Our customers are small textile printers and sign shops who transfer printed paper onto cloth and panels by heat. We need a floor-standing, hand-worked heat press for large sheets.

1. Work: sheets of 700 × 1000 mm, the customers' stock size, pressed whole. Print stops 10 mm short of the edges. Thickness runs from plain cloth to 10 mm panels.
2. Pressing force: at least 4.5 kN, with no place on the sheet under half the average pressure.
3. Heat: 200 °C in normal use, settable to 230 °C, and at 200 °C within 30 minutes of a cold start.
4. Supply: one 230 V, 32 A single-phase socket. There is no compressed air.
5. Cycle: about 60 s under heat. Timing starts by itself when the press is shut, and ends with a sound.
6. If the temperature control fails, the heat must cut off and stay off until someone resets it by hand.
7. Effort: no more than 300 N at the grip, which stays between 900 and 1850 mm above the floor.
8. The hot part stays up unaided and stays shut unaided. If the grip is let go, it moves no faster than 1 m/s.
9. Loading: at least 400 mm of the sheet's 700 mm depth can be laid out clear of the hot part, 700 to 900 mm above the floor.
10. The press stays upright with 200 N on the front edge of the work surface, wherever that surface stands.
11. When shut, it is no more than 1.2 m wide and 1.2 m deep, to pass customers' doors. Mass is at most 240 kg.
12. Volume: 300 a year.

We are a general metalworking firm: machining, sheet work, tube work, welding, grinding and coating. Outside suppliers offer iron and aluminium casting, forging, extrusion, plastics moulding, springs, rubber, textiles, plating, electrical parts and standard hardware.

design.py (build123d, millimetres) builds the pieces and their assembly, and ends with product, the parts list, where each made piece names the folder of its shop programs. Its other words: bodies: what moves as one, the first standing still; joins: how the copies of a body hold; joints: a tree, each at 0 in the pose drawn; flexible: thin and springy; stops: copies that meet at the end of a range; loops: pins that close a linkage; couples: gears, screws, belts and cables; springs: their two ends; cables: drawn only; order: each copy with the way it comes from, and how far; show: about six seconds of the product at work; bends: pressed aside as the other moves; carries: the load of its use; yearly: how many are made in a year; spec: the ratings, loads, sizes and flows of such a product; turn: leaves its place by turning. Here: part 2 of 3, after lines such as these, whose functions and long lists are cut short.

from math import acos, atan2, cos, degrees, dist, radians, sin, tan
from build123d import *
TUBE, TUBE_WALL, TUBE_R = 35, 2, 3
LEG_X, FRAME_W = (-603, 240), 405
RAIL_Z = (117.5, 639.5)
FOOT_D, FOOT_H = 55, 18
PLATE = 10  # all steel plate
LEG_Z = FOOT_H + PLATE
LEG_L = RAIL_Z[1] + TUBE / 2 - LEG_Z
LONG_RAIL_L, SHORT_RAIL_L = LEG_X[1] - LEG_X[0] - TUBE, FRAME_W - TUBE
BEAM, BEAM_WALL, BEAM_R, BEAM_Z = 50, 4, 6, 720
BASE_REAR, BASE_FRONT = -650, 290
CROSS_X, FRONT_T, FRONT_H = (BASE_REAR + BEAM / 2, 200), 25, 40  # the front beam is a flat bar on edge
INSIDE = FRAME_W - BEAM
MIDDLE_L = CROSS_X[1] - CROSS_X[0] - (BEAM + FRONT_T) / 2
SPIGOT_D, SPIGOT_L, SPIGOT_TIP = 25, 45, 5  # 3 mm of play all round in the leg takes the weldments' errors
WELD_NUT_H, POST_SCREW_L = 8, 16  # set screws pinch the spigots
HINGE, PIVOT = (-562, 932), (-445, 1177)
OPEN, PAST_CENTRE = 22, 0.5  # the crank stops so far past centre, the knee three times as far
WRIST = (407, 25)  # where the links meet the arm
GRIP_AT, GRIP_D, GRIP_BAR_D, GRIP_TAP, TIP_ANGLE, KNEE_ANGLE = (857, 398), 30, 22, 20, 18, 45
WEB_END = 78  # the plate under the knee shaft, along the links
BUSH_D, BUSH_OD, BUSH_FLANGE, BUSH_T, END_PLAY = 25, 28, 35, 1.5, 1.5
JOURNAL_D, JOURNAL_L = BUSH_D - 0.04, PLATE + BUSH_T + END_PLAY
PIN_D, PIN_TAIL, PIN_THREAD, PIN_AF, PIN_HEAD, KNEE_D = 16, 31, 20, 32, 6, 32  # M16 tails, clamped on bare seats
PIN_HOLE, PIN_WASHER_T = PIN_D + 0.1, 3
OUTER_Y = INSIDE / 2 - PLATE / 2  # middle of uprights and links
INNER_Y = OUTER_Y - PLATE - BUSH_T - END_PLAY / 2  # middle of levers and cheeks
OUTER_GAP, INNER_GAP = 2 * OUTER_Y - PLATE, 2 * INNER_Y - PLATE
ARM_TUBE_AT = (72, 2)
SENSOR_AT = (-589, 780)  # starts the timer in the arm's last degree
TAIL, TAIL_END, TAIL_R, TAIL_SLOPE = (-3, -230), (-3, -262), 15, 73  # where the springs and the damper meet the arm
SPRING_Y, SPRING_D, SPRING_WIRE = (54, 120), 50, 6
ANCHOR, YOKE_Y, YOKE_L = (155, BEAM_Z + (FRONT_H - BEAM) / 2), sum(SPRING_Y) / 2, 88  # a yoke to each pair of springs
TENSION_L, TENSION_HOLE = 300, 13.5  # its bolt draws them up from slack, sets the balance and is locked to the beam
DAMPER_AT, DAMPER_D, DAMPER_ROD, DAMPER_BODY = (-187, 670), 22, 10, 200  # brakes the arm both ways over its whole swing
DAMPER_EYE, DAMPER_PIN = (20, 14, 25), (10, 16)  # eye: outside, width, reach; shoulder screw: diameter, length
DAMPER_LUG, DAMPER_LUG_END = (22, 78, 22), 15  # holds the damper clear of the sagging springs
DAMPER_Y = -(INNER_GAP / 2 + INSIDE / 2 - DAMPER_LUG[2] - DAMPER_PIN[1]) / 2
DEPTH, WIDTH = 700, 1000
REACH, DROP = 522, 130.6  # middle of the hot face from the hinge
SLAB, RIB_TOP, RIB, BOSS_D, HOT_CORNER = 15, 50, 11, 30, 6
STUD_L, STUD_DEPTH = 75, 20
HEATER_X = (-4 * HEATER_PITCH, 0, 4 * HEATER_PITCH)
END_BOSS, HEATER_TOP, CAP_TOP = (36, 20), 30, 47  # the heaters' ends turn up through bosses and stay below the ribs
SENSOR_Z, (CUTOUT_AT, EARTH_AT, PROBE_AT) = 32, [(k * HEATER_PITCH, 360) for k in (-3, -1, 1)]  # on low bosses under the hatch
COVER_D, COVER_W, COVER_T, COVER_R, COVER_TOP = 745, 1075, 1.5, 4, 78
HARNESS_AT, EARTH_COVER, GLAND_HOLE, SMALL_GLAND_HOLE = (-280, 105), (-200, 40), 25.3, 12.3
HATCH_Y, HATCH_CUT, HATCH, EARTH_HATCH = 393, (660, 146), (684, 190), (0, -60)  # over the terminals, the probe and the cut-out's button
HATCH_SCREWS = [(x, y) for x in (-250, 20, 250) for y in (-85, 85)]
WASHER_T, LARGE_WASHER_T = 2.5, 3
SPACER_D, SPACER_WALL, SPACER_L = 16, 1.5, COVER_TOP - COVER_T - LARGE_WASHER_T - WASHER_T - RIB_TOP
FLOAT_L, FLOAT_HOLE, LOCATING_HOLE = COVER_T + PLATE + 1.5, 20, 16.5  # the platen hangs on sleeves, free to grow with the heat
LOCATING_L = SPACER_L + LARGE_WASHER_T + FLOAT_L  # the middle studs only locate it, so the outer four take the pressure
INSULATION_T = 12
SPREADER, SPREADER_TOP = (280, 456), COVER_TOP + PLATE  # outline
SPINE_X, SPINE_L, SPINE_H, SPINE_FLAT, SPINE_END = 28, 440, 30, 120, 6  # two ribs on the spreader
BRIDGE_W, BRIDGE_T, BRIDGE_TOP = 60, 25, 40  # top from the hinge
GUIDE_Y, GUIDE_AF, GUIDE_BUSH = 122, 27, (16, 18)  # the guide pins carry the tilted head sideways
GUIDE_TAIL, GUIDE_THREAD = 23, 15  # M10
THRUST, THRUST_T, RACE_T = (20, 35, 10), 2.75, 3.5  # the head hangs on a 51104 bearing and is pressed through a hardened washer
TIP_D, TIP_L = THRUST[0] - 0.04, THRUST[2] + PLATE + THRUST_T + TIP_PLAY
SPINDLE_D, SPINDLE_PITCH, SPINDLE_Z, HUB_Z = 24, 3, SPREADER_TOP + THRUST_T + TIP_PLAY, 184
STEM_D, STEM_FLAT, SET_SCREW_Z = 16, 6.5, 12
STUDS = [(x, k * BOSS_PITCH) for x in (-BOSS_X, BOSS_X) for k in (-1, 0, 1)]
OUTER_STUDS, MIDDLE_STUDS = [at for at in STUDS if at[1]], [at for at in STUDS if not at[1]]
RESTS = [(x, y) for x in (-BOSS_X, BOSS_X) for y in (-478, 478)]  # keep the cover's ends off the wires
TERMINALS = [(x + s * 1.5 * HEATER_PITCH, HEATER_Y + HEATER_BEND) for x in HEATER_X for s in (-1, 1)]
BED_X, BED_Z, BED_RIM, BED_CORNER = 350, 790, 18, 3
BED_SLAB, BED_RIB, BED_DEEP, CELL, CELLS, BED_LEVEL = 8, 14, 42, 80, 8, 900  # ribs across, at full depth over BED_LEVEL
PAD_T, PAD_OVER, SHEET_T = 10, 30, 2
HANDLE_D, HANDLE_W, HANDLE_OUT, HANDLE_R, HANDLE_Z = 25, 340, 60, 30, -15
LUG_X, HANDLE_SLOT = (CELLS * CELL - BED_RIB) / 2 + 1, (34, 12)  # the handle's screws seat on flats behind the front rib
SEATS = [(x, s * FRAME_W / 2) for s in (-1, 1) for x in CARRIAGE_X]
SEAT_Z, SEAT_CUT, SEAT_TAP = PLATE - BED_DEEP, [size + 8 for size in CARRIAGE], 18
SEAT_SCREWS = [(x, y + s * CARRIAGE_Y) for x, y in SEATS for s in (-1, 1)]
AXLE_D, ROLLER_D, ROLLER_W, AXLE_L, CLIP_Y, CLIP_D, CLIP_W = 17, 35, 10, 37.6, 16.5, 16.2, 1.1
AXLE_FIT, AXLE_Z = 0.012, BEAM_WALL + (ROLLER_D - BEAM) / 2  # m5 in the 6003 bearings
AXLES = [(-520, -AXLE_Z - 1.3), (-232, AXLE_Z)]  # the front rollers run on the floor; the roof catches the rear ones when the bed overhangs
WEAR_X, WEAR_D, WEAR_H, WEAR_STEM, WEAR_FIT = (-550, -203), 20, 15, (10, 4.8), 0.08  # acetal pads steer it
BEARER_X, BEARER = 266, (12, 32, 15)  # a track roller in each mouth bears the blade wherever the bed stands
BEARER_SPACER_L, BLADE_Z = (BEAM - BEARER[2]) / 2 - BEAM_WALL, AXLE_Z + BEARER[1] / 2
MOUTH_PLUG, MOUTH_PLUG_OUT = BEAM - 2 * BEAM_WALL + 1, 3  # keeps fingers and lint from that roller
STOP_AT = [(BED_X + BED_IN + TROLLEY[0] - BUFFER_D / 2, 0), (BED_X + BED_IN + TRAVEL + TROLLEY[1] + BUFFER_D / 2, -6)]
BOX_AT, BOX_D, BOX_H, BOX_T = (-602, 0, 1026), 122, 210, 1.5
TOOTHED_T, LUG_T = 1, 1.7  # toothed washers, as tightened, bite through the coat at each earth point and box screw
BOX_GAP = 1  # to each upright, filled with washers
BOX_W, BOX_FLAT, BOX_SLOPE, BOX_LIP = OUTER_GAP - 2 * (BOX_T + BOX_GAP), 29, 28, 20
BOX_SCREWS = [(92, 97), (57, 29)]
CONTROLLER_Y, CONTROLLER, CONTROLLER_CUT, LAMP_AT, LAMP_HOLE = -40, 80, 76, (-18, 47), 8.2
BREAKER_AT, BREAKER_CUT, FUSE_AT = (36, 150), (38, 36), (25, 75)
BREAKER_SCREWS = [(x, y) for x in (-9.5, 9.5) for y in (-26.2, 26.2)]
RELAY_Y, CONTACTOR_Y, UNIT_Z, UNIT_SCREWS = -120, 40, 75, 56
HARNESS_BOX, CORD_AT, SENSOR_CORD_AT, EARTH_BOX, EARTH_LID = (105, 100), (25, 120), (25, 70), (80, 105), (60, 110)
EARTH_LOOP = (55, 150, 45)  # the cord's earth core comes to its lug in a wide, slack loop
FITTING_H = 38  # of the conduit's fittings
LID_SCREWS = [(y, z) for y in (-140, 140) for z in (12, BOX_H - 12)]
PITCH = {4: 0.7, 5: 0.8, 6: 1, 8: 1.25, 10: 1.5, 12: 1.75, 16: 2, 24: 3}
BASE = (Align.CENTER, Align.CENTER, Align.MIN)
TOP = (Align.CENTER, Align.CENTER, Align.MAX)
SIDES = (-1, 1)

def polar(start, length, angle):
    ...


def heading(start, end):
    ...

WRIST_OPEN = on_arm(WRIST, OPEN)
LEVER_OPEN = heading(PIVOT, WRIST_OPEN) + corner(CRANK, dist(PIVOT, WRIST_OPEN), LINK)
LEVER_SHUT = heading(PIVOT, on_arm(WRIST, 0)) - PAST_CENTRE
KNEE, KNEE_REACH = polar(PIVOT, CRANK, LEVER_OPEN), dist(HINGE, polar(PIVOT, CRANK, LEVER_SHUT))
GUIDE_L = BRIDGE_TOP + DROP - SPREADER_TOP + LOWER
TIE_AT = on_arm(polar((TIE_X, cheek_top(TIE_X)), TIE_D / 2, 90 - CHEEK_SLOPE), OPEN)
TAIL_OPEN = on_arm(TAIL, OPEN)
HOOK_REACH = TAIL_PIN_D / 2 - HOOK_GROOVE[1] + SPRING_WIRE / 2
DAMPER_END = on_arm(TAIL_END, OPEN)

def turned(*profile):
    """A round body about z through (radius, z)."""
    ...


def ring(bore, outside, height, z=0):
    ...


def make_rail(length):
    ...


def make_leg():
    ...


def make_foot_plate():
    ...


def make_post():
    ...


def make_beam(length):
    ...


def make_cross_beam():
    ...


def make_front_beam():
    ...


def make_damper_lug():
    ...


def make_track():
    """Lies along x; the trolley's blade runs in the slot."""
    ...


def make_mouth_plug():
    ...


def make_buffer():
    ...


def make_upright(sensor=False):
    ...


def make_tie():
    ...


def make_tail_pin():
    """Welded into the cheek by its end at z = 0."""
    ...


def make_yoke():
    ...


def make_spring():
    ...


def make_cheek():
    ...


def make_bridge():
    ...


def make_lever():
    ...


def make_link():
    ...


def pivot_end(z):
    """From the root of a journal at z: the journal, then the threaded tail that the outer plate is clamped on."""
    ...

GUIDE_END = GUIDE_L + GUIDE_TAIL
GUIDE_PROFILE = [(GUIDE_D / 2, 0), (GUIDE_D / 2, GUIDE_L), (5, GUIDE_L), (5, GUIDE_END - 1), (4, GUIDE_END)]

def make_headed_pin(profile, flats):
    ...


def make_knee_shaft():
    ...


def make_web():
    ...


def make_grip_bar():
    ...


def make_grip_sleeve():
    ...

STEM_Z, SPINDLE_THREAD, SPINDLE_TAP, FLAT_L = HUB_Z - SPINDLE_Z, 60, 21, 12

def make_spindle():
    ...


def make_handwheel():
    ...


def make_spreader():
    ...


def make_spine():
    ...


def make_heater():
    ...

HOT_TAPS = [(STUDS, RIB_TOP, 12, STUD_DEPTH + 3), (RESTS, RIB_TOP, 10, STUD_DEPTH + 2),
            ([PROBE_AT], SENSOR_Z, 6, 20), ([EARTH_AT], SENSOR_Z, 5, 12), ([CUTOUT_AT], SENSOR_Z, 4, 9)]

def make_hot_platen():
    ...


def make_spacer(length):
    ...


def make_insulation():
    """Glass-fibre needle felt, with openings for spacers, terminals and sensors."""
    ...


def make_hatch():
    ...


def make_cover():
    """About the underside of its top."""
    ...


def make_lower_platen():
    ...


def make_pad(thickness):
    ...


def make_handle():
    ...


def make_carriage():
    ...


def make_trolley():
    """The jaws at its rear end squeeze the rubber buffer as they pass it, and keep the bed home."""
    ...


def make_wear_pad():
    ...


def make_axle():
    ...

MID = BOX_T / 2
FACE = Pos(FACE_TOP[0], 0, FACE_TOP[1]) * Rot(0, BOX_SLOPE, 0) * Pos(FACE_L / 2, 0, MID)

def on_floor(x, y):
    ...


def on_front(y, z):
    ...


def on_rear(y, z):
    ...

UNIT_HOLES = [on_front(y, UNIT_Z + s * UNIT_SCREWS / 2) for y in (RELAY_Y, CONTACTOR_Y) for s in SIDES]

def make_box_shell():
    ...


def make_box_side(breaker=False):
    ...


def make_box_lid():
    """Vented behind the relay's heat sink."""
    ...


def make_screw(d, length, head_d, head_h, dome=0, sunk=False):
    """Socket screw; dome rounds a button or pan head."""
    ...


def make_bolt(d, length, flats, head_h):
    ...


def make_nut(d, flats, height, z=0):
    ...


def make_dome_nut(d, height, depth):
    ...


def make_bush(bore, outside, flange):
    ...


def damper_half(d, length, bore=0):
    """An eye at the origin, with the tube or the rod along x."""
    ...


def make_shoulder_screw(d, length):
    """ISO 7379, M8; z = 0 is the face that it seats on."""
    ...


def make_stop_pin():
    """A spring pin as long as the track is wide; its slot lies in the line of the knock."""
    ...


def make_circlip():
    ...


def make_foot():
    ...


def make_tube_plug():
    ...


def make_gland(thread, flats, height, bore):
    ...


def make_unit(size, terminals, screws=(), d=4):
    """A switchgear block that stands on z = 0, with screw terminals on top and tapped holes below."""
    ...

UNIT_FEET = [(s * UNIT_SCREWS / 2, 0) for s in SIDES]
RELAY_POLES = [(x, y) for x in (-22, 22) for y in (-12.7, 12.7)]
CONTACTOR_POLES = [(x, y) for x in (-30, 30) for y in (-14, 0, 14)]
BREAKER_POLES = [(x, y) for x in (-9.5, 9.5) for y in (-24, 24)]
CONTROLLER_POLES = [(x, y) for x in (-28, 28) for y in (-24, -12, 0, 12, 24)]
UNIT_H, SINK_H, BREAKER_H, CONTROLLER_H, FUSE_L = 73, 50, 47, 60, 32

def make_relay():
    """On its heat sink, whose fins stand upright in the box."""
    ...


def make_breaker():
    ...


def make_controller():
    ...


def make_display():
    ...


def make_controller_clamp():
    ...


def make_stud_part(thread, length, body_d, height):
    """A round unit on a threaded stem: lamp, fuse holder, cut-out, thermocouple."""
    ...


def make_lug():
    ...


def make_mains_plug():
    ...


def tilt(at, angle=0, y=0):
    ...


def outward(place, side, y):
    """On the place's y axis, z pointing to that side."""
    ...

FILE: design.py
UPRIGHT = Rot(90, 0, 0)
ARM, LEVER, LINKS = tilt(HINGE, OPEN), tilt(PIVOT, LEVER_OPEN), tilt(KNEE, heading(KNEE, WRIST_OPEN))
HEAD, BED, BOX = ARM * Pos(REACH, 0, -DROP), Pos(BED_X, 0, BED_Z), Pos(*BOX_AT)
GRIP = LEVER * tilt(GRIP_AT)
PINS = [ARM, LEVER, ARM * tilt(WRIST)]

CORNERS = [(end, side) for end in (0, 1) for side in SIDES]
LEGS = [Pos(LEG_X[end], s * FRAME_W / 2) * Rot(0, 0, 180 * end) for end, s in CORNERS]
POST_NUTS = [at * Pos(-TUBE / 2, 0, RAIL_Z[1]) * Rot(0, -90, 0) for at in LEGS]
TRACKS = [Pos(0, s * FRAME_W / 2, BEAM_Z) for s in SIDES]
TROLLEYS = [Pos(BED_X) * track for track in TRACKS]
STOPS = [track * tilt(at) * UPRIGHT for at in STOP_AT for track in TRACKS]
BEARERS = [outward(track * tilt((BEARER_X, AXLE_Z)), s, 0) for track, s in zip(TRACKS, SIDES)]
AXLE_PLACES = [trolley * tilt(at) for trolley in TROLLEYS for at in AXLES]
ALONG_X = Rot(0, 90, 0)
SPRINGS = [tilt(TAIL_OPEN, heading(TAIL_OPEN, ANCHOR), s * y) * Pos(-HOOK_REACH) * ALONG_X for s in SIDES for y in SPRING_Y]
FRONT_BEAM = Pos(CROSS_X[1], 0, ANCHOR[1]) * ALONG_X
TENSION_SEATS = [FRONT_BEAM * Pos(0, s * YOKE_Y, FRONT_T / 2) for s in SIDES]
DAMPER, PLUNGER = [tilt(at, heading(at, to), DAMPER_Y) * UPRIGHT for at, to in ((DAMPER_AT, DAMPER_END), (DAMPER_END, DAMPER_AT))]
DAMPER_SEATS = [outward(tilt(DAMPER_AT), 1, DAMPER_LUG[2] - INSIDE / 2), outward(tilt(DAMPER_END), 1, -INNER_GAP / 2)]
RELAY, CONTACTOR = [BOX * Pos(BOX_D - BOX_T, y, UNIT_Z) * Rot(0, -90, 0) for y in (RELAY_Y, CONTACTOR_Y)]
BREAKER, FUSE = outward(BOX * tilt(BREAKER_AT), 1, BOX_W / 2), outward(BOX * tilt(FUSE_AT), 1, BOX_W / 2 + BOX_T)
PANEL, LAMP = BOX * FACE * Pos(0, CONTROLLER_Y), BOX * FACE * Pos(*LAMP_AT)
GLAND, CONDUIT = BOX * on_floor(*CORD_AT), [BOX * on_front(*HARNESS_BOX), HEAD * Pos(*HARNESS_AT, COVER_TOP)]
SMALL_GLAND, SENSOR = BOX * on_floor(*SENSOR_CORD_AT), outward(tilt(SENSOR_AT), 1, OUTER_GAP / 2)
HATCH_AT, BOND = HEAD * Pos(0, HATCH_Y, COVER_TOP), Pos(CROSS_X[0], 0, BEAM_Z + BEAM / 2)
EARTHS = [BOX * Pos(*EARTH_BOX, BOX_T) * Rot(0, 0, 90), BOX * Pos(0, *EARTH_LID) * ALONG_X, HEAD * Pos(*EARTH_COVER, COVER_TOP - COVER_T) * Rot(180, 0, -90),
          HATCH_AT * Pos(*EARTH_HATCH) * Rot(180, 0, -90), HEAD * Pos(*EARTH_AT, SENSOR_Z) * Rot(0, 0, 180)]  # box, lid, cover, hatch, hot platen
STACKS = (3, 1, 1, 1, 3)  # a lug to each core
LUGS = [at * Pos(0, 0, TOOTHED_T + k * LUG_T) * Rot(0, 0, 90 * k) for at, count in zip(EARTHS, STACKS) for k in range(count)]
LUG_TOPS = [at * Pos(0, 0, TOOTHED_T + count * LUG_T) for at, count in zip(EARTHS, STACKS)]
PLUG = Pos(-760, 400, 31) * Rot(-90, 0, 0)

if __name__ == "__main__":
    leg, long_rail, short_rail, foot_plate, foot = make_leg(), make_rail(LONG_RAIL_L), make_rail(SHORT_RAIL_L), make_foot_plate(), make_foot()
    post, track, tube_plug, mouth_plug, buffer = make_post(), make_track(), make_tube_plug(), make_mouth_plug(), make_buffer()
    tail_pin, spring, yoke, tension_bolt, thin_nut = make_tail_pin(), make_spring(), make_yoke(), make_bolt(12, TENSION_L, 18, 7.5), make_nut(12, 18, 6)
    cheek, lever, link, bush = make_cheek(), make_lever(), make_link(), make_bush(BUSH_D, BUSH_OD, BUSH_FLANGE)
    pivot_pin, pivot_washer, pivot_nut = make_headed_pin(pivot_end(0), PIN_AF), ring(17, 30, PIN_WASHER_T), make_dome_nut(PIN_D, 27.5, 21)
    guide_pin, guide_nut, guide_bush = make_headed_pin(GUIDE_PROFILE, GUIDE_AF), make_nut(10, 15, 10) + ring(10, 21.8, 1.5), ring(*GUIDE_BUSH, -BRIDGE_T)
    spacer, float_sleeve, locating_sleeve, bearer_spacer = [make_spacer(length) for length in (SPACER_L, FLOAT_L, LOCATING_L, BEARER_SPACER_L)]
    heater, spine, stud, damper_screw = make_heater(), make_spine(), Cylinder(6, STUD_L, align=TOP), make_shoulder_screw(*DAMPER_PIN)
    washer, large_washer, dome_nut = ring(13, 24, WASHER_T), ring(13, 37, LARGE_WASHER_T), make_dome_nut(12, 24, 14.4)
    toothed_washer, earth_nut, post_nut = ring(5.3, 10, TOOTHED_T), make_nut(5, 8, 4.7), make_nut(10, 17, WELD_NUT_H)
    trolley, axle, roller, shim, circlip = make_trolley(), make_axle(), ring(AXLE_D, ROLLER_D, ROLLER_W), ring(AXLE_D + 0.1, 24, 1), make_circlip()
    carriage, wear_pad, bearer, bearer_bolt, bearer_nut = make_carriage(), make_wear_pad(), ring(*BEARER), make_bolt(12, 70, 18, 7.5), make_nut(12, 18, 14.4)
    post_screw, grip_screw, rest_screw = Cylinder(5, POST_SCREW_L, align=TOP), make_screw(10, 25, 17.5, 5.5, 4.5), make_screw(10, 40, 17.5, 5.5, 4.5)
    handle_screw, bed_screw, box_screw = make_screw(8, 50, 13, 8), make_bolt(8, 25, 13, 8.1) + ring(8, 17.9, 1.2), make_screw(5, 20, 9.5, 2.75, 2.2)
    unit_screw, lid_screw, earth_screw = make_screw(4, 8, 8, 3.1, 1.6), make_screw(3.5, 9.5, 6.6, 2.9, 1.2), make_screw(5, 16, 9.5, 3.7, 2)
    stop_pin, clinch_nut = make_stop_pin(), turned((2.5, -0.9), (3.2, -0.9), (3.2, 0), (4.35, 0), (4.35, 2), (2.5, 2))
    fitting, gland_nut, lug, breaker_screw = make_gland(25, 30, FITTING_H, 17), make_nut(25, 30, -3.5), make_lug(), make_screw(3, 8, 5.6, 2.4, 1.2)
    pivot_nuts = [outward(at, s, INSIDE / 2) for at in [*PINS, LINKS] for s in SIDES]
    box_washer, box_seats = ring(5.3, 10, BOX_GAP), [outward(BOX * tilt(at), s, INSIDE / 2) for s in SIDES for at in BOX_SCREWS]
    bosses, sleeves = [[HEAD * Pos(*at, z) for at in OUTER_STUDS + MIDDLE_STUDS] for z in (RIB_TOP, COVER_TOP - COVER_T)]
    assembly = Compound(children=[
        *[at * Pos(0, 0, LEG_Z) * leg for at in LEGS],  # Leg
        *[at * Pos(0, 0, LEG_Z - PLATE / 2) * foot_plate for at in LEGS],  # Foot plate
        *[at * Pos(0, 0, FOOT_H) * foot for at in LEGS],  # Foot
        *[Pos(LEG_X[0] + TUBE / 2, s * FRAME_W / 2, z) * Rot(0, 90, 0) * long_rail for z in RAIL_Z for s in SIDES],  # Long rail

        *[Pos(x, SHORT_RAIL_L / 2, z) * UPRIGHT * short_rail for z in RAIL_Z for x in LEG_X],  # Short rail
        *[at * Pos(0, 0, LEG_Z + LEG_L) * post for at in LEGS],  # Post
        *[at * post_nut for at in POST_NUTS],  # Post nut
        *[at * Pos(0, 0, POST_SCREW_L - (TUBE - SPIGOT_D) / 2) * post_screw for at in POST_NUTS],  # Post screw
        *[at * track for at in TRACKS],  # Track
        *[at * Pos(BASE_REAR) * Rot(0, -90, 0) * tube_plug for at in TRACKS],  # Tube plug

        *[at * Pos(BASE_FRONT + MOUTH_PLUG_OUT - PLATE / 2) * Plane.YZ.location * mouth_plug for at in TRACKS],  # Mouth plug
        Pos(CROSS_X[0], INSIDE / 2, BEAM_Z) * UPRIGHT * make_cross_beam(),  # Cross beam-1
        FRONT_BEAM * make_front_beam(),  # Front beam-1
        Pos(CROSS_X[0] + BEAM / 2, 0, BEAM_Z) * Rot(0, 90, 0) * make_beam(MIDDLE_L),  # Middle beam-1
        *[outward(tilt(ANCHOR), 1, s * YOKE_Y - YOKE_L / 2) * yoke for s in SIDES],  # Yoke
        *[at * washer for at in TENSION_SEATS],  # Tension washer
        *[at * Pos(0, 0, WASHER_T) * tension_bolt for at in TENSION_SEATS],  # Tension bolt
        *[at * Pos(0, 0, -FRONT_T) * Rot(180, 0, 0) * thin_nut for at in TENSION_SEATS],  # Tension lock nut
        tilt(DAMPER_AT, 0, (DAMPER_LUG[2] - INSIDE) / 2) * UPRIGHT * make_damper_lug(),  # Damper lug-1
        DAMPER * damper_half(DAMPER_D, DAMPER_BODY, DAMPER_ROD + 0.1),  # Damper-1
        PLUNGER * damper_half(DAMPER_ROD, DAMPER_BODY - 10),  # Damper plunger-1
        *[at * damper_screw for at in DAMPER_SEATS],  # Damper screw
        Pos(0, -OUTER_Y) * UPRIGHT * make_upright(),  # Near upright-1
        Pos(0, OUTER_Y) * UPRIGHT * make_upright(True),  # Far upright-1
        outward(tilt(TIE_AT), 1, -OUTER_GAP / 2) * make_tie(),  # Tie-1
        *[ARM * Pos(0, s * INNER_Y) * UPRIGHT * cheek for s in SIDES],  # Cheek
        outward(ARM * tilt(ARM_TUBE_AT), 1, -INNER_GAP / 2) * make_beam(INNER_GAP),  # Arm tube-1
        ARM * Pos(REACH, 0, BRIDGE_TOP - BRIDGE_T / 2) * make_bridge(),  # Bridge-1
        *[outward(ARM * tilt(TAIL), -s, -INNER_GAP / 2 - PLATE) * tail_pin for s in SIDES],  # Tail pin
        *[at * spring for at in SPRINGS],  # Spring
        *[LEVER * Pos(0, s * INNER_Y) * UPRIGHT * lever for s in SIDES],  # Lever
        GRIP * UPRIGHT * make_grip_bar(),  # Grip bar-1
        GRIP * UPRIGHT * make_grip_sleeve(),  # Grip sleeve-1
        *[outward(GRIP, s, INNER_Y + PLATE / 2) * grip_screw for s in SIDES],  # Grip screw
        *[LINKS * Pos(0, s * OUTER_Y) * UPRIGHT * link for s in SIDES],  # Link
        LINKS * UPRIGHT * make_knee_shaft(),  # Knee shaft-1
        LINKS * Pos((KNEE_D / 2 + WEB_END) / 2) * make_web(),  # Web-1
        *[outward(at, s, OUTER_GAP / 2 - JOURNAL_L) * pivot_pin for at in PINS for s in SIDES],  # Pivot pin
        *[outward(at, s, INNER_Y + PLATE / 2) * bush for at in [*PINS, LINKS] for s in SIDES],  # Bush
        *[ARM * Pos(REACH, s * GUIDE_Y, BRIDGE_TOP) * guide_bush for s in SIDES],  # Guide bush
        HEAD * Pos(0, 0, SPREADER_TOP) * ring(*THRUST[:2], THRUST_T),  # Thrust washer-1
        HEAD * Pos(0, 0, COVER_TOP) * ring(THRUST[0] + 1, THRUST[1], -RACE_T),  # Thrust bearing seat-1
        HEAD * Pos(0, 0, SPINDLE_Z - TIP_L) * ring(*THRUST[:2], THRUST[2] - RACE_T),  # Thrust bearing-1
        *[at * pivot_washer for at in pivot_nuts],  # Pivot washer
        *[at * Pos(0, 0, PIN_WASHER_T) * pivot_nut for at in pivot_nuts],  # Pivot nut
        *[at * washer for at in bosses],  # Washer
        *[at * float_sleeve for at in sleeves[:4]],  # Float sleeve
        *[at * Pos(0, 0, WASHER_T) * locating_sleeve for at in bosses[4:]],  # Locating sleeve
        *[at * Pos(0, 0, z) * large_washer for z, count in ((-LARGE_WASHER_T, 4), (FLOAT_L, 6)) for at in sleeves[:count]],  # Large washer
        *[at * Pos(0, 0, FLOAT_L + LARGE_WASHER_T) * dome_nut for at in sleeves],  # Dome nut
        HEAD * Pos(0, 0, SPINDLE_Z) * make_spindle(),  # Spindle-1
        HEAD * Pos(0, 0, HUB_Z) * make_handwheel(),  # Handwheel-1
        HEAD * Pos(STEM_FLAT, 0, HUB_Z + SET_SCREW_Z) * Rot(0, 90, 0) * Pos(0, 0, 12) * Cylinder(4, 12, align=TOP),  # Set screw-1
        HEAD * Pos(0, 0, SPINDLE_Z - TIP_L) * ring(10.5, 28, -4),  # Retaining washer-1
        HEAD * Pos(0, 0, SPINDLE_Z - TIP_L - 4) * Rot(180, 0, 0) * make_bolt(10, 20, 16, 6.4),  # Retaining bolt-1
        *[HEAD * Pos(0, s * GUIDE_Y, SPREADER_TOP + GUIDE_L) * Rot(180, 0, 0) * guide_pin for s in SIDES],  # Guide pin
        *[HEAD * Pos(0, s * GUIDE_Y, COVER_TOP) * Rot(180, 0, 0) * guide_nut for s in SIDES],  # Guide nut
        HEAD * Pos(0, 0, SPREADER_TOP - PLATE / 2) * make_spreader(),  # Spreader-1
        *[HEAD * Pos(s * SPINE_X, 0, SPREADER_TOP) * Plane.YZ.location * spine for s in SIDES],  # Spine
        HEAD * make_hot_platen(),  # Hot platen-1
        *[HEAD * Pos(x) * heater for x in HEATER_X],  # Heater
        HEAD * Pos(*PROBE_AT, SENSOR_Z) * make_stud_part(6, 18, 10, 20),  # Thermocouple-1
        HEAD * Pos(*CUTOUT_AT, SENSOR_Z) * make_stud_part(4, 6, 18, 22),  # Thermal cut-out-1
        *[at * Pos(0, 0, STUD_L - STUD_DEPTH) * stud for at in bosses],  # Stud
        *[HEAD * Pos(*at, RIB_TOP + WASHER_T * (at in STUDS)) * spacer for at in OUTER_STUDS + RESTS],  # Spacer
        HEAD * Pos(0, 0, RIB_TOP + INSULATION_T / 2) * make_insulation(),  # Insulation-1
        HEAD * Pos(0, 0, COVER_TOP - COVER_T) * make_cover(),  # Cover-1
        HATCH_AT * Pos(0, 0, COVER_T / 2) * make_hatch(),  # Hatch-1
        *[HATCH_AT * Pos(*at, COVER_T) * lid_screw for at in HATCH_SCREWS],  # Hatch screw
        *[HEAD * Pos(*at, RIB_TOP + SPACER_L) * rest_screw for at in RESTS],  # Rest screw
        BED * make_lower_platen(),  # Lower platen-1
        BED * Pos(-PAD_OVER / 2, 0, PAD_T / 2) * make_pad(PAD_T),  # Pad-1
        BED * Pos(-PAD_OVER / 2, 0, PAD_T + SHEET_T / 2) * make_pad(SHEET_T),  # Top sheet-1
        BED * Pos(DEPTH / 2, 0, HANDLE_Z) * make_handle(),  # Handle-1
        *[BED * Pos(LUG_X, s * HANDLE_W / 2, HANDLE_Z) * Rot(0, -90, 0) * handle_screw for s in SIDES],  # Handle screw
        *[BED * Pos(*at, -BED_DEEP) * Rot(180, 0, 0) * bed_screw for at in SEAT_SCREWS],  # Bed screw
        *[BED * Pos(*at, SEAT_Z - PLATE / 2) * carriage for at in SEATS],  # Carriage
        *[at * UPRIGHT * trolley for at in TROLLEYS],  # Trolley
        *[at * UPRIGHT * axle for at in AXLE_PLACES],  # Axle
        *[outward(at, s, PLATE / 2) * shim for at in AXLE_PLACES for s in SIDES],  # Shim
        *[outward(at, s, PLATE / 2 + 1) * roller for at in AXLE_PLACES for s in SIDES],  # Roller
        *[outward(at, s, CLIP_Y + 0.05) * circlip for at in AXLE_PLACES for s in SIDES],  # Circlip
        *[outward(at * Pos(x), s, PLATE / 2) * wear_pad for at in TROLLEYS for x in WEAR_X for s in SIDES],  # Wear pad
        *[at * Pos(0, 0, -BEARER[2] / 2) * bearer for at in BEARERS],  # Track roller
        *[at * Rot(turn, 0, 0) * Pos(0, 0, BEARER[2] / 2) * bearer_spacer for at in BEARERS for turn in (0, 180)],  # Roller spacer
        *[at * Pos(0, 0, BEAM / 2) * bearer_bolt for at in BEARERS],  # Roller bolt
        *[at * Rot(180, 0, 0) * Pos(0, 0, BEAM / 2) * bearer_nut for at in BEARERS],  # Roller nut
        *[at * buffer for at in STOPS],  # Buffer
        *[at * Pos(0, 0, BEAM / 2) * Rot(0, 0, 90) * stop_pin for at in STOPS],  # Stop pin
        BOX * make_box_shell(),  # Box shell-1
        BOX * Pos(0, -BOX_W / 2 - MID) * UPRIGHT * make_box_side(),  # Near box side-1
        BOX * Pos(0, BOX_W / 2 + MID) * UPRIGHT * make_box_side(True),  # Far box side-1
        BOX * Pos(-MID) * Plane.YZ.location * make_box_lid(),  # Box lid-1
        *[BOX * Pos(-BOX_T) * on_rear(*at) * lid_screw for at in LID_SCREWS],  # Lid screw
        *[outward(BOX * tilt(at), -s, -BOX_W / 2) * clinch_nut for s in SIDES for at in BOX_SCREWS],  # Clinch nut
        *[at * Pos(0, 0, -PLATE - BOX_GAP) * box_washer for at in box_seats],  # Box washer
        *[at * Pos(0, 0, TOOTHED_T) * box_screw for at in box_seats],  # Box screw
        PANEL * make_controller(),  # Controller-1
        PANEL * make_display(),  # Controller display-1
        PANEL * make_controller_clamp(),  # Controller clamp-1
        LAMP * make_stud_part(8, 28, 10, 3),  # Pilot lamp-1
        LAMP * make_nut(8, 10, -2.5, -BOX_T),  # Pilot lamp nut-1
        BREAKER * make_breaker(),  # Circuit breaker-1
        *[BREAKER * Pos(*at, BOX_T) * breaker_screw for at in BREAKER_SCREWS],  # Breaker screw
        FUSE * make_stud_part(12, FUSE_L, 15, 9),  # Fuse holder-1
        FUSE * make_nut(12, 15, -2.5, -BOX_T),  # Fuse holder nut-1
        RELAY * make_relay(),  # Solid state relay-1
        CONTACTOR * make_unit((80, 45, UNIT_H), CONTACTOR_POLES, UNIT_FEET),  # Contactor-1
        *[BOX * at * unit_screw for at in UNIT_HOLES],  # Unit screw
        GLAND * make_gland(25, 29, 27, 17),  # Gland-1
        GLAND * Pos(0, 0, -BOX_T) * gland_nut,  # Gland nut-1
        *[at * fitting for at in CONDUIT],  # Conduit fitting
        *[at * Pos(0, 0, -wall) * gland_nut for at, wall in zip(CONDUIT, (BOX_T, COVER_T))],  # Conduit nut
        SMALL_GLAND * make_gland(12, 14, 19, 5),  # Small gland-1
        SMALL_GLAND * make_nut(12, 15, -2.8, -BOX_T),  # Small gland nut-1
        SENSOR * Cylinder(6, 40, align=BASE),  # Proximity switch-1
        SENSOR * make_nut(12, 17, 4, PLATE),  # Proximity switch nut-1
        *[at * toothed_washer for at in [*EARTHS, BOND, *box_seats]],  # Toothed washer
        *[at * lug for at in LUGS],  # Earth lug
        *[at * Pos(0, 0, -wall) * Rot(180, 0, 0) * earth_screw for at, wall in zip(EARTHS, (BOX_T, BOX_T, COVER_T, COVER_T))],  # Earth screw
        LUG_TOPS[4] * earth_screw,  # Earth screw-5
        BOND * Pos(0, 0, TOOTHED_T) * earth_screw,  # Earth screw-6
        *[at * earth_nut for at in LUG_TOPS[:4]],  # Earth nut
        PLUG * make_mains_plug(),  # Mains plug-1
    ])


# Wiring

WIRE_Z = RIB_TOP + INSULATION_T + 4
CONDUIT_BORE, CORE_D = 15, (4, 4, 4, 2, 2, 3)  # live, neutral, earth, cut-out and back, thermocouple

def stop(body, place, point=(0, 0, 0), way=(0, 0, 1)):
    start = (place * Pos(*point)).position
    return [body, list(start), list((place * Pos(*point) * Pos(*way)).position - start)]


def wire(d, colour, first, *stops, sheath="rubber"):
    """Leaves its first terminal outward and meets its last one head-on."""
    body, point, way = stops[-1]
    return {"d": d, "finish": f"{colour} {sheath}", "through": [first, *stops[:-1], [body, point, [-v for v in way]]]}


def hot_wire(*words):
    return wire(*words, sheath="fibreglass braid")


def pole(place, poles, k, height):
    return stop("frame", place, (*poles[k], height + (3 if height > 0 else -3)), (0, 0, 1 if height > 0 else -1))


def harness(k, angle=0):
    """Core k on its way out of the box and through the conduit; in the head it turns off at that angle, over the insulation."""
    x, y = polar((0, 0), (CONDUIT_BORE - CORE_D[k]) / 2, 60 * k)
    return [stop("frame", CONDUIT[0], (x, y, -12)), stop("frame", CONDUIT[0], (x, y, FITTING_H)), stop("head", CONDUIT[1], (-x, y, FITTING_H), (0, 0, -1)),
            stop("head", CONDUIT[1], (-x, y, -6), (0, 0, -1)), on_head(polar(HARNESS_AT, 25, angle), WIRE_Z, (*polar((0, 0), 1, angle), 0))]


def on_head(at, z, way=(0, 0, 1)):
    return stop("head", HEAD, (*at, z), way)

def dip(at, z, angle=90):
    """From over the insulation, heading at that angle, down to a terminal."""
    return [on_head(polar(at, -18, angle), WIRE_Z, (*polar((0, 0), 1, angle), 0)), on_head(at, z)]


def jumper(k):
    """Links like ends of two heaters, passing the terminal between them."""
    (x, y), end, aside = TERMINALS[k], TERMINALS[k + 2], 13 * (1, -1)[k % 2]
    return hot_wire(4, ("brown", "blue")[k % 2], on_head((x, y), CAP_TOP), on_head((x + 14, y + aside), WIRE_Z, (1, 0, 0)),
                    on_head((end[0] - 14, y + aside), WIRE_Z, (1, 0, 0)), on_head(end, CAP_TOP))


breaker = [pole(BREAKER, BREAKER_POLES, k, -BREAKER_H) for k in range(4)]  # L in, L out, N in, N out
contactor = [pole(CONTACTOR, CONTACTOR_POLES, k, UNIT_H) for k in range(6)]  # L in, A1, N in, L out, A2, N out
relay = [pole(RELAY, RELAY_POLES, k, UNIT_H) for k in range(4)]  # load in, load out, control +, control -
controller = [pole(PANEL, CONTROLLER_POLES, k, -CONTROLLER_H) for k in range(10)]
heaters = [dip(at, CAP_TOP) for at in TERMINALS]
cutout = [dip((CUTOUT_AT[0] + s * 5, CUTOUT_AT[1]), SENSOR_Z + 22) for s in SIDES]
lamp = [stop("frame", LAMP, (s * 2, 0, -28), (0, 0, -1)) for s in SIDES]
fuse = [stop("frame", FUSE, (s * 3, 0, -FUSE_L), (0, 0, -1)) for s in SIDES]
earth = [stop("frame" if k < 4 else "head", at, (18, 0, 2.75), (1, 0, 0)) for k, at in enumerate(LUGS)]
over_earth = [stop("head", at, (26, 0, 22), (0, 0, -1)) for at in LUGS[6:]]
cord_end = stop("frame", GLAND, (0, 0, -14), (0, 0, -1))
cables = [
    wire(16, "black", stop("frame", PLUG, way=(0, 0, -1)), ["frame", [-700, 275, 200], [0, 0, 1]], ["frame", [-690, 255, 750], [0, 0, 1]],
         stop("frame", GLAND, (0, 0, 30), (0, 0, -1)), stop("frame", GLAND, (0, 0, -14))),
    wire(4, "brown", cord_end, breaker[0]), wire(4, "blue", cord_end, breaker[2]), wire(4, "green", cord_end, stop("frame", BOX, EARTH_LOOP, (2, 1, -1)), earth[0]),
    wire(4, "brown", breaker[1], contactor[0]), wire(4, "blue", breaker[3], contactor[2]),
    wire(4, "brown", contactor[3], stop("frame", BOX, (22, CONTROLLER_Y, UNIT_Z), (0, -1, 0)), relay[0]),
    wire(21, "black", stop("frame", CONDUIT[0], (0, 0, FITTING_H)), stop("head", CONDUIT[1], (0, 0, FITTING_H)), sheath="steel"),  # flexible conduit, bore 17, 290 long
    hot_wire(4, "brown", relay[1], *harness(0, 100), *heaters[0]), hot_wire(4, "blue", contactor[5], *harness(1, 80), *heaters[1]),
    *[jumper(k) for k in range(4)],
    wire(4, "green", earth[2], earth[3]), hot_wire(4, "green", earth[1], *harness(2, 45), on_head((EARTH_AT[0] - 45, EARTH_AT[1] - 10), WIRE_Z, (1, 0.5, 0)), over_earth[0], earth[6]),
    hot_wire(4, "green", earth[4], on_head((-165, 240), WIRE_Z, (1, 1.5, 0)), on_head((EARTH_AT[0], EARTH_AT[1] - 45), WIRE_Z, (0, 1, 0)), over_earth[1], earth[7]),
    hot_wire(4, "green", earth[5], over_earth[2], earth[8]),
    wire(4, "brown", breaker[1], fuse[0]),  # the fuse guards all the thin wires
    hot_wire(2, "brown", fuse[1], *harness(3, 65), *cutout[0]), hot_wire(2, "brown", contactor[1], *harness(4, 55), *cutout[1]),
    wire(2, "blue", contactor[4], breaker[3]),
    hot_wire(3, "white", controller[9], *harness(5, 45), on_head((-150, 270), WIRE_Z, (1, 0.5, 0)), *dip(PROBE_AT, SENSOR_Z + 20, 45)),  # two cores to two terminals
    wire(2, "brown", fuse[1], controller[0]), wire(2, "blue", breaker[3], controller[1]),
    wire(2, "red", controller[5], relay[2]), wire(2, "black", controller[6], relay[3]),
    wire(2, "brown", controller[0], lamp[0]), wire(2, "blue", controller[1], lamp[1]),
    wire(5, "black", stop("frame", SENSOR, (0, 0, 40)), ["frame", [-635, 200, 890], [0, -0.5, 1]], stop("frame", SMALL_GLAND, (0, 0, 22), (0, 0, -1)),
         stop("frame", SMALL_GLAND, (0, 0, -12), (0, 0, -1)), controller[7]),  # two cores to two terminals
]


def copies(name, count, first=1):
    return [f"{name}-{k}" for k in range(first, first + count)]


def made(names, material, finish, *threads):
    return {name: {"folder": name.lower().replace(" ", "_"), "material": material, "finish": finish, "threads": threads} for name in names.split(", ")}


def bought(name, material, finish, grams, *threads):
    return {"bought": name, "material": material, "finish": finish, "grams": grams, "threads": threads}


def along_z(male, d, pitch, start, end, x=0, y=0):
    return {"male": male, "d": d, "pitch": pitch, "from": [x, y, start], "to": [x, y, end]}


def put(names, way=None, travel=60):
    return {"put": names, "from": list(way), "travel": travel} if way else {"put": names}


def through_back(names, way, travel):
    return {"put": names, "path": [[travel * v for v in way], [-150, 0, 0]]}


def both_sides(name, first=1, travel=50, inward=False):
    """The near copy and the far one, each from its own side, or from between the two."""
    return [put([f"{name}-{first + k}"], (0, -s if inward else s, 0), travel) for k, s in enumerate(SIDES)]


def group(name, way, travel, *steps):
    return [{"group": name, "steps": list(steps)}, put(["@" + name], way, travel)]


def pivot_steps(first):
    return [*both_sides("Pivot washer", first), *both_sides("Pivot nut", first)]


def onto_studs(name, first):
    """From the side under the links, from above between the cheeks."""
    return [*[{"put": [f"{name}-{first + k}"], "path": [[20 * v for v in ABOVE], [0, y, 0]]} for k, (_, y) in enumerate(OUTER_STUDS)],
            put(copies(name, 2, first + 4), ABOVE, 150)]


def earth_point(k, way):
    """The screw goes in from the outside; washer, lug and nut go on from that way."""
    names = (f"Toothed washer-{k}", f"Earth lug-{sum(STACKS[:k])}", f"Earth nut-{k}")
    return [put([f"Earth screw-{k}"], [-v for v in way], 20), *[put([name], way, 20) for name in names]]


def bushed_lever(k, way):
    """A lever takes its two bushes flat on the press's anvil, and then goes onto the knee shaft."""
    return group(f"lever {k}", way, 50, put([f"Lever-{k}"]), put([f"Bush-{k + 2}", f"Bush-{k + 6}"], way, 50))


def trolley_steps(k):
    """A trolley is built aside and run into its track from the front."""
    steps = [put([f"{name}-{4 * k + n}" for n in (first, first + 2)], way, 25) for name in ("Shim", "Roller", "Circlip", "Wear pad") for first, way in ((1, NEAR), (2, FAR))]
    return group(f"trolley {k + 1}", FORWARD, 560, put([f"Trolley-{k + 1}"]), put(copies("Carriage", 2, 2 * k + 1), UP), put(copies("Axle", 2, 2 * k + 1), NEAR), *steps)


def normal(place, sign=1):
    return [sign * v for v in stop("", place)[2]]


UP, DOWN, FORWARD, BACK, NEAR, FAR = (0, 0, 1), (0, 0, -1), (1, 0, 0), (-1, 0, 0), (0, -1, 0), (0, 1, 0)
ABOVE, BELOW, ALONG_ARM = normal(HEAD), normal(HEAD, -1), stop("", ARM, way=FORWARD)[2]
STEEL, STRONG, BLACK, SWING = "mild steel S235", "structural steel S355", "black paint", round(LEVER_OPEN - LEVER_SHUT, 2)
BUSH_MATERIAL = "mild steel strip with sintered bronze and PTFE lining"
CONTROLLER_NAME = "panel temperature controller with timer and buzzer 80 x 80, 230 V 5 W, 0 to 260 C, 0 to 999 s, 12 V output for SSR, 12 V start input"
GLAND_NAME, SMALL_GLAND_NAME = "brass cable gland M25 x 1.5, cable 10 to 17 mm", "brass cable gland M12 x 1.5, cable 3 to 6.5 mm"
LAMP_NAME, SENSOR_NAME = "panel indicator lamp 8 mm, LED, 230 V AC", "inductive proximity switch M12 x 1, flush, 4 mm, 12 V DC, two-wire"
FUSE_NAME, THRUST_NAME = "panel fuse holder M12 x 1 with ceramic fuse 5 x 20, T 2 A 250 V", "greased axial ball bearing 20 x 35 x 10, size 51104"
DAMPER_NAME = "hydraulic damper with eyes 10/22, stroke 150, length 404, at 50 mm/s 600 N in and 200 N out, 1800 N at most"
FITTING_NAME = "brass conduit fitting M25 x 1.5 for flexible steel conduit 21 mm, with cable clamp and six-hole insert"
UNIT_THREADS = [along_z(False, 4, 0.7, 0, 10, *at) for at in UNIT_FEET]
HOT_THREADS = [along_z(False, d, PITCH[d], z, z - depth, *at) for places, z, d, depth in HOT_TAPS for at in places]

product = {
    "name": "Clamshell heat press 700 x 1000 with slide-out bed",
    "yearly": 300,
    "pieces": {
        **made("Leg, Long rail, Short rail, Foot plate, Post, Cross beam, Front beam, Middle beam, Near upright, Tie, "
               "Cheek, Arm tube, Tail pin, Lever, Link, Web, Handle, Carriage, Damper lug", STEEL, BLACK),
        **made("Track, Trolley, Spreader, Spine", STRONG, BLACK),
        **made("Cover, Hatch, Box shell, Near box side, Far box side, Box lid", "steel DC01", BLACK),
        **made("Far upright", STEEL, BLACK, along_z(False, 12, 1, -PLATE / 2, PLATE / 2, *SENSOR_AT)),
        **made("Bridge", STRONG, BLACK, along_z(False, SPINDLE_D, SPINDLE_PITCH, -BRIDGE_T / 2, BRIDGE_T / 2)),
        **made("Knee shaft", STRONG, BLACK, *[along_z(True, PIN_D, 2, s * (OUTER_GAP / 2 + PIN_TAIL - PIN_THREAD), s * (OUTER_GAP / 2 + PIN_TAIL)) for s in SIDES]),
        **made("Pivot pin", "steel C45", "zinc steel", along_z(True, PIN_D, 2, JOURNAL_L + PIN_TAIL - PIN_THREAD, JOURNAL_L + PIN_TAIL)),
        **made("Guide pin", "steel C45", "zinc steel", along_z(True, 10, 1.5, GUIDE_END - GUIDE_THREAD, GUIDE_END)),
        **made("Spindle", "steel C45", "zinc steel", along_z(True, SPINDLE_D, SPINDLE_PITCH, STEM_Z - SPINDLE_THREAD, STEM_Z)),
        **made("Axle", "steel C45", "ground steel"),
        **made("Grip bar, Yoke", STEEL, "zinc steel"),
        **made("Spacer, Float sleeve, Locating sleeve, Roller spacer", "stainless steel 304", "stainless steel"),
        **made("Wear pad", "acetal (POM)", "white plastic"),
        **made("Hot platen", "aluminium A356", "#e6dac8 paint", *HOT_THREADS),  # the paint is PTFE
        **made("Lower platen", "aluminium A356", "aluminium"),
        **made("Handwheel", "aluminium A356", "chrome"),
        **made("Spring", "spring steel", "blackened steel"),
        **made("Grip sleeve, Buffer, Mouth plug", "rubber EPDM", "black rubber"),
        **made("Pad", "silicone", "#e2521e plastic"),  # soft silicone sponge that gives 25% at 30 kPa
        **made("Top sheet, Insulation", "felt", "#f8f8f0 felt"),  # of aramid and of glass fibre
        **{name: {"bought": size} for name, size in {
            "Post screw": "ISO4026 M10x16", "Tension bolt": f"ISO4017 M12x{TENSION_L}", "Tension washer": "ISO7089 M12", "Tension lock nut": "ISO4035 M12",
            "Roller nut": "ISO7040 M12", "Lid screw": "TAPPING 3.5x9.5", "Hatch screw": "TAPPING 3.5x9.5", "Clinch nut": "CLINCH M5",
            "Unit screw": "ISO7045 M4x8", "Breaker screw": "ISO7045 M3x8", "Box washer": "ISO7089 M5",
            "Roller": "BEARING 6003",
            "Set screw": "ISO4026 M8x12", "Retaining bolt": "ISO4017 M10x20",  # with a locking patch on the thread
            "Handle screw": "ISO4762 M8x50"}.items()},  # with a locking patch on the thread
        **{name: {"bought": size, "material": "stainless steel", "finish": "stainless steel"} for name, size in {
            "Stud": f"ROD M12x{STUD_L}", "Washer": "ISO7089 M12", "Rest screw": "ISO7380 M10x40", "Earth screw": "ISO7045 M5x16", "Earth nut": "ISO4032 M5"}.items()},
        "Dome nut": {"bought": "DIN1587 M12"},  # with high-temperature thread lock
        "Pivot washer": {"bought": "ISO7089 M16", "finish": "blackened steel"},
        "Box screw": {"bought": "ISO7380 M5x20", "finish": "zinc steel"},
        "Grip screw": {"bought": "ISO7380 M10x25", "finish": "zinc steel"},  # with a locking patch on the thread
        "Pivot nut": bought("self-locking dome nut M16, DIN 986, class 8", "steel", "blackened steel", 55, along_z(False, PIN_D, 2, 0, 21)),
        "Post nut": bought("hexagon weld nut M10, DIN 929, plain", "mild steel S235", BLACK, 10, along_z(False, 10, 1.5, 0, WELD_NUT_H)),
        "Bed screw": bought("hex flange bolt M8 x 25, class 8.8, zinc plated, DIN 6921", "steel", "zinc steel", 17, along_z(True, 8, 1.25, 0, -25)),
        "Roller bolt": bought("hexagon bolt M12 x 70, ISO 4014, class 8.8", "steel", "zinc steel", 77, along_z(True, 12, 1.75, -40, -70)),
        "Track roller": bought("yoke track roller NATR12-PP, 12 x 32 x 15", "bearing steel 100Cr6", "ground steel", 66),
        "Guide nut": bought("serrated flange nut M10, class 8, zinc plated, DIN 6923", "steel", "zinc steel", 13, along_z(False, 10, 1.5, 0, 10)),
        "Large washer": bought("large or penny washer ISO7093 M12, 37 x 3, stainless A2", "stainless steel", "stainless steel", 22),
        "Toothed washer": bought("toothed lock washer M5, DIN 6798 A, stainless A2", "stainless steel", "stainless steel", 0.3),
        "Stop pin": bought("slotted spring pin ISO 8752 8 x 50, heavy duty, 42.76 kN", "spring steel", "blackened steel", 11),
        "Damper": bought(DAMPER_NAME, "steel", BLACK, 190),
        "Damper plunger": bought(DAMPER_NAME, "steel", "chrome", 150),
        "Damper screw": bought("shoulder screw 10 x 16, M8, ISO 7379, 12.9", "steel", "blackened steel", 23, along_z(True, 8, 1.25, 0, -13)),
        "Foot": bought("rubber machine foot 55 x 18 with steel stud M10 x 30, 150 kg", "rubber", "black rubber", 80, along_z(True, 10, 1.5, 0, 30)),
        "Tube plug": bought("tube end plug for tube 50 x 50 x 4", "polyethylene", "black plastic", 14),  # it grips by ribs
        "Bush": bought("flanged composite bush 25 x 28 x 11.5, flange 35", BUSH_MATERIAL, "tin-plated steel", 15),
        "Guide bush": bought("wrapped composite bush 16 x 18 x 25", BUSH_MATERIAL, "tin-plated steel", 10),
        "Thrust washer": bought("hardened bearing washer LS 2035, 20 x 35 x 2.75", "bearing steel 100Cr6", "ground steel", 14),
        "Thrust bearing seat": bought(THRUST_NAME, "bearing steel 100Cr6", "ground steel", 14),
        "Thrust bearing": bought(THRUST_NAME, "bearing steel 100Cr6", "ground steel", 25),
        "Retaining washer": bought("heavy washer M10, DIN 6340, 10.5 x 28 x 4, tempered", "steel", "blackened steel", 16),
        "Shim": bought("shim ring 17 x 24 x 1, steel, DIN 988", "steel", "steel", 2),
        "Circlip": bought("shaft circlip DIN 471 17 x 1, groove 16.2 x 1.1", "spring steel", "blackened steel", 1) | {"flexible": True},
        "Heater": bought("tubular heating element 230 V 2000 W, 8 mm, four legs, M4 terminals in ceramic caps", "stainless steel", "stainless steel", 900),
        "Thermocouple": bought("screw-in thermocouple type K, M6", "stainless steel", "stainless steel", 15, along_z(True, 6, 1, 0, -18)),
        "Thermal cut-out": bought("ceramic thermal cut-out 290 C, hand reset, 250 V 10 A, M4 stud", "steatite ceramic", "white ceramic", 10, along_z(True, 4, 0.7, 0, -6)),
        "Controller": bought(CONTROLLER_NAME, "abs", "#e8e8e0 plastic", 230),
        "Controller display": bought(CONTROLLER_NAME, "acrylic", "#30362c plastic", 2),
        "Controller clamp": bought(CONTROLLER_NAME, "abs", "grey plastic", 10),
        "Pilot lamp": bought(LAMP_NAME, "brass", "chrome", 6, along_z(True, 8, 0.75, 0, -12)),
        "Pilot lamp nut": bought(LAMP_NAME, "brass", "chrome", 1, along_z(False, 8, 0.75, -BOX_T, -BOX_T - 2.5)),
        "Circuit breaker": bought("two-pole panel circuit breaker and main switch 250 V 32 A, four M3 inserts", "bakelite", "black plastic", 220,
                                  *[along_z(False, 3, 0.5, 0, -10, *at) for at in BREAKER_SCREWS]),
        "Fuse holder": bought(FUSE_NAME, "bakelite", "black plastic", 8, along_z(True, 12, 1, 0, -10)),
        "Fuse holder nut": bought(FUSE_NAME, "pa6", "black plastic", 1, along_z(False, 12, 1, -BOX_T, -BOX_T - 2.5)),
        "Solid state relay": bought("solid state relay 60 A on heat sink 125 x 70 x 50, 24 to 380 V AC, control 3 to 32 V DC", "aluminium", "aluminium", 520, *UNIT_THREADS),
        "Contactor": bought("two-pole contactor 40 A, coil 230 V AC", "pa6", "grey plastic", 320, *UNIT_THREADS),
        "Gland": bought(GLAND_NAME, "brass", "nickel-plated", 73, along_z(True, 25, 1.5, 0, -8)),
        "Gland nut": bought(GLAND_NAME, "brass", "nickel-plated", 7, along_z(False, 25, 1.5, 0, -3.5)),
        "Conduit fitting": bought(FITTING_NAME, "brass", "nickel-plated", 95, along_z(True, 25, 1.5, 0, -8)),
        "Conduit nut": bought(FITTING_NAME, "brass", "nickel-plated", 7, along_z(False, 25, 1.5, 0, -3.5)),
        "Small gland": bought(SMALL_GLAND_NAME, "brass", "nickel-plated", 14, along_z(True, 12, 1.5, 0, -8)),
        "Small gland nut": bought(SMALL_GLAND_NAME, "brass", "nickel-plated", 2, along_z(False, 12, 1.5, -BOX_T, -BOX_T - 2.8)),
        "Proximity switch": bought(SENSOR_NAME, "brass", "nickel-plated", 25, along_z(True, 12, 1, 0, 36)),
        "Proximity switch nut": bought(SENSOR_NAME, "brass", "nickel-plated", 4, along_z(False, 12, 1, PLATE, PLATE + 4)),
        "Earth lug": bought("tubular cable lug 6 mm2, M5, nickel", "nickel", "nickel", 2),
        "Mains plug": bought("industrial mains plug IEC 60309, 230 V 32 A, 2P+E, on cord 3 x 6 mm2", "pa6", "blue plastic", 250),
    },
    "bodies": {
        "frame": ["Leg-1"],
        "arm": [*copies("Cheek", 2), "Arm tube-1", "Bridge-1", *copies("Tail pin", 2), *copies("Bush", 2), *copies("Bush", 2, 5), *copies("Guide bush", 2), "Damper screw-2"],
        "lever": [*copies("Lever", 2), "Grip bar-1", "Grip sleeve-1", *copies("Grip screw", 2), *copies("Bush", 2, 3), *copies("Bush", 2, 7)],
        "links": [*copies("Link", 2), "Knee shaft-1", "Web-1", *copies("Pivot pin", 2, 5), *copies("Pivot washer", 4, 5), *copies("Pivot nut", 4, 5)],
        "head": ["Hot platen-1", "Spreader-1", *copies("Spine", 2), "Thrust bearing seat-1", "Cover-1", "Hatch-1", *copies("Hatch screw", 6), "Insulation-1",
                 "Thermocouple-1", "Thermal cut-out-1", "Conduit fitting-2", "Conduit nut-2", *copies("Earth lug", 5, 5), *copies("Earth screw", 3, 3),
                 *copies("Toothed washer", 3, 3), *copies("Earth nut", 2, 3), *copies("Guide pin", 2), *copies("Guide nut", 2), *copies("Heater", 3),
                 *copies("Stud", 6), *copies("Spacer", 8), *copies("Rest screw", 4), *copies("Washer", 6), *copies("Float sleeve", 4),
                 *copies("Locating sleeve", 2), *copies("Large washer", 10), *copies("Dome nut", 6)],
        "spindle": ["Spindle-1", "Handwheel-1", "Set screw-1", "Thrust washer-1", "Thrust bearing-1", "Retaining washer-1", "Retaining bolt-1"],
        "damper": ["Damper-1"],
        "plunger": ["Damper plunger-1"],
        "bed": ["Lower platen-1", "Pad-1", "Top sheet-1", "Handle-1", *copies("Handle screw", 2), *copies("Carriage", 4), *copies("Bed screw", 8),
                *copies("Trolley", 2), *copies("Axle", 4), *copies("Shim", 8), *copies("Roller", 8), *copies("Circlip", 8), *copies("Wear pad", 8)],
    },
    "joins": [  # welds are MIG fillets, and TIG on the corners of the box
        *[[f"{name}-{k}", f"Leg-{k}", "weld"] for name in ("Foot plate", "Post nut") for k in (1, 2, 3, 4)],
        *[[f"Long rail-{k + 1}", f"Leg-{k % 2 + end}", "weld"] for k in range(4) for end in (1, 3)],
        *[[f"Short rail-{k + 1}", f"Leg-{k % 2 * 2 + side}", "weld"] for k in range(4) for side in (1, 2)],
        *[[f"Post-{k + 1}", f"Track-{k % 2 + 1}", "weld"] for k in range(4)],
        *[[beam, other, "weld"] for beam in ("Cross beam-1", "Front beam-1") for other in ("Track-1", "Track-2", "Middle beam-1")],
        *[[upright, other, "weld"] for k, upright in ((1, "Near upright-1"), (2, "Far upright-1")) for other in (f"Track-{k}", "Cross beam-1", "Tie-1")],
        *[[f"Cheek-{k}", other, "weld"] for k in (1, 2) for other in ("Arm tube-1", "Bridge-1", f"Tail pin-{k}")],
        *[[f"Trolley-{k // 2 + 1}", f"Carriage-{k + 1}", "weld"] for k in range(4)],
        *[[spine, "Spreader-1", "weld"] for spine in copies("Spine", 2)],
        *[[side, "Box shell-1", "weld"] for side in ("Near box side-1", "Far box side-1")],
        *[[f"Bush-{k + 1}", ("Cheek", "Lever")[k // 2 % 2] + f"-{k % 2 + 1}", "press"] for k in range(8)],
        *[[bush, "Bridge-1", "press"] for bush in copies("Guide bush", 2)],
        *[[f"Wear pad-{k + 1}", f"Trolley-{k // 4 + 1}", "press"] for k in range(8)],
        *[[f"Roller-{k + 1}", f"Axle-{k // 2 + 1}", "press"] for k in range(8)],
        *[[f"{name}-{k + 1}", f"Track-{k % 2 + 1}", "press"] for name, count in (("Tube plug", 2), ("Mouth plug", 2), ("Stop pin", 4)) for k in range(count)],
        *[["Hot platen-1", heater, "overmould"] for heater in copies("Heater", 3)],
        *[[f"Clinch nut-{k + 1}", ("Near", "Far")[k // 2] + " box side-1", "press"] for k in range(4)],
        ["Web-1", "Knee shaft-1", "weld"], ["Damper lug-1", "Track-1", "weld"],
        ["Controller display-1", "Controller-1", "glue"], ["Controller clamp-1", "Controller-1", "snap"],  # as sold
        ["Grip sleeve-1", "Grip bar-1", "press"], *[[f"Buffer-{k}", f"Stop pin-{k}", "press"] for k in (1, 2, 3, 4)],
        ["Pad-1", "Lower platen-1", "rests"], ["Top sheet-1", "Pad-1", "rests"],
    ],
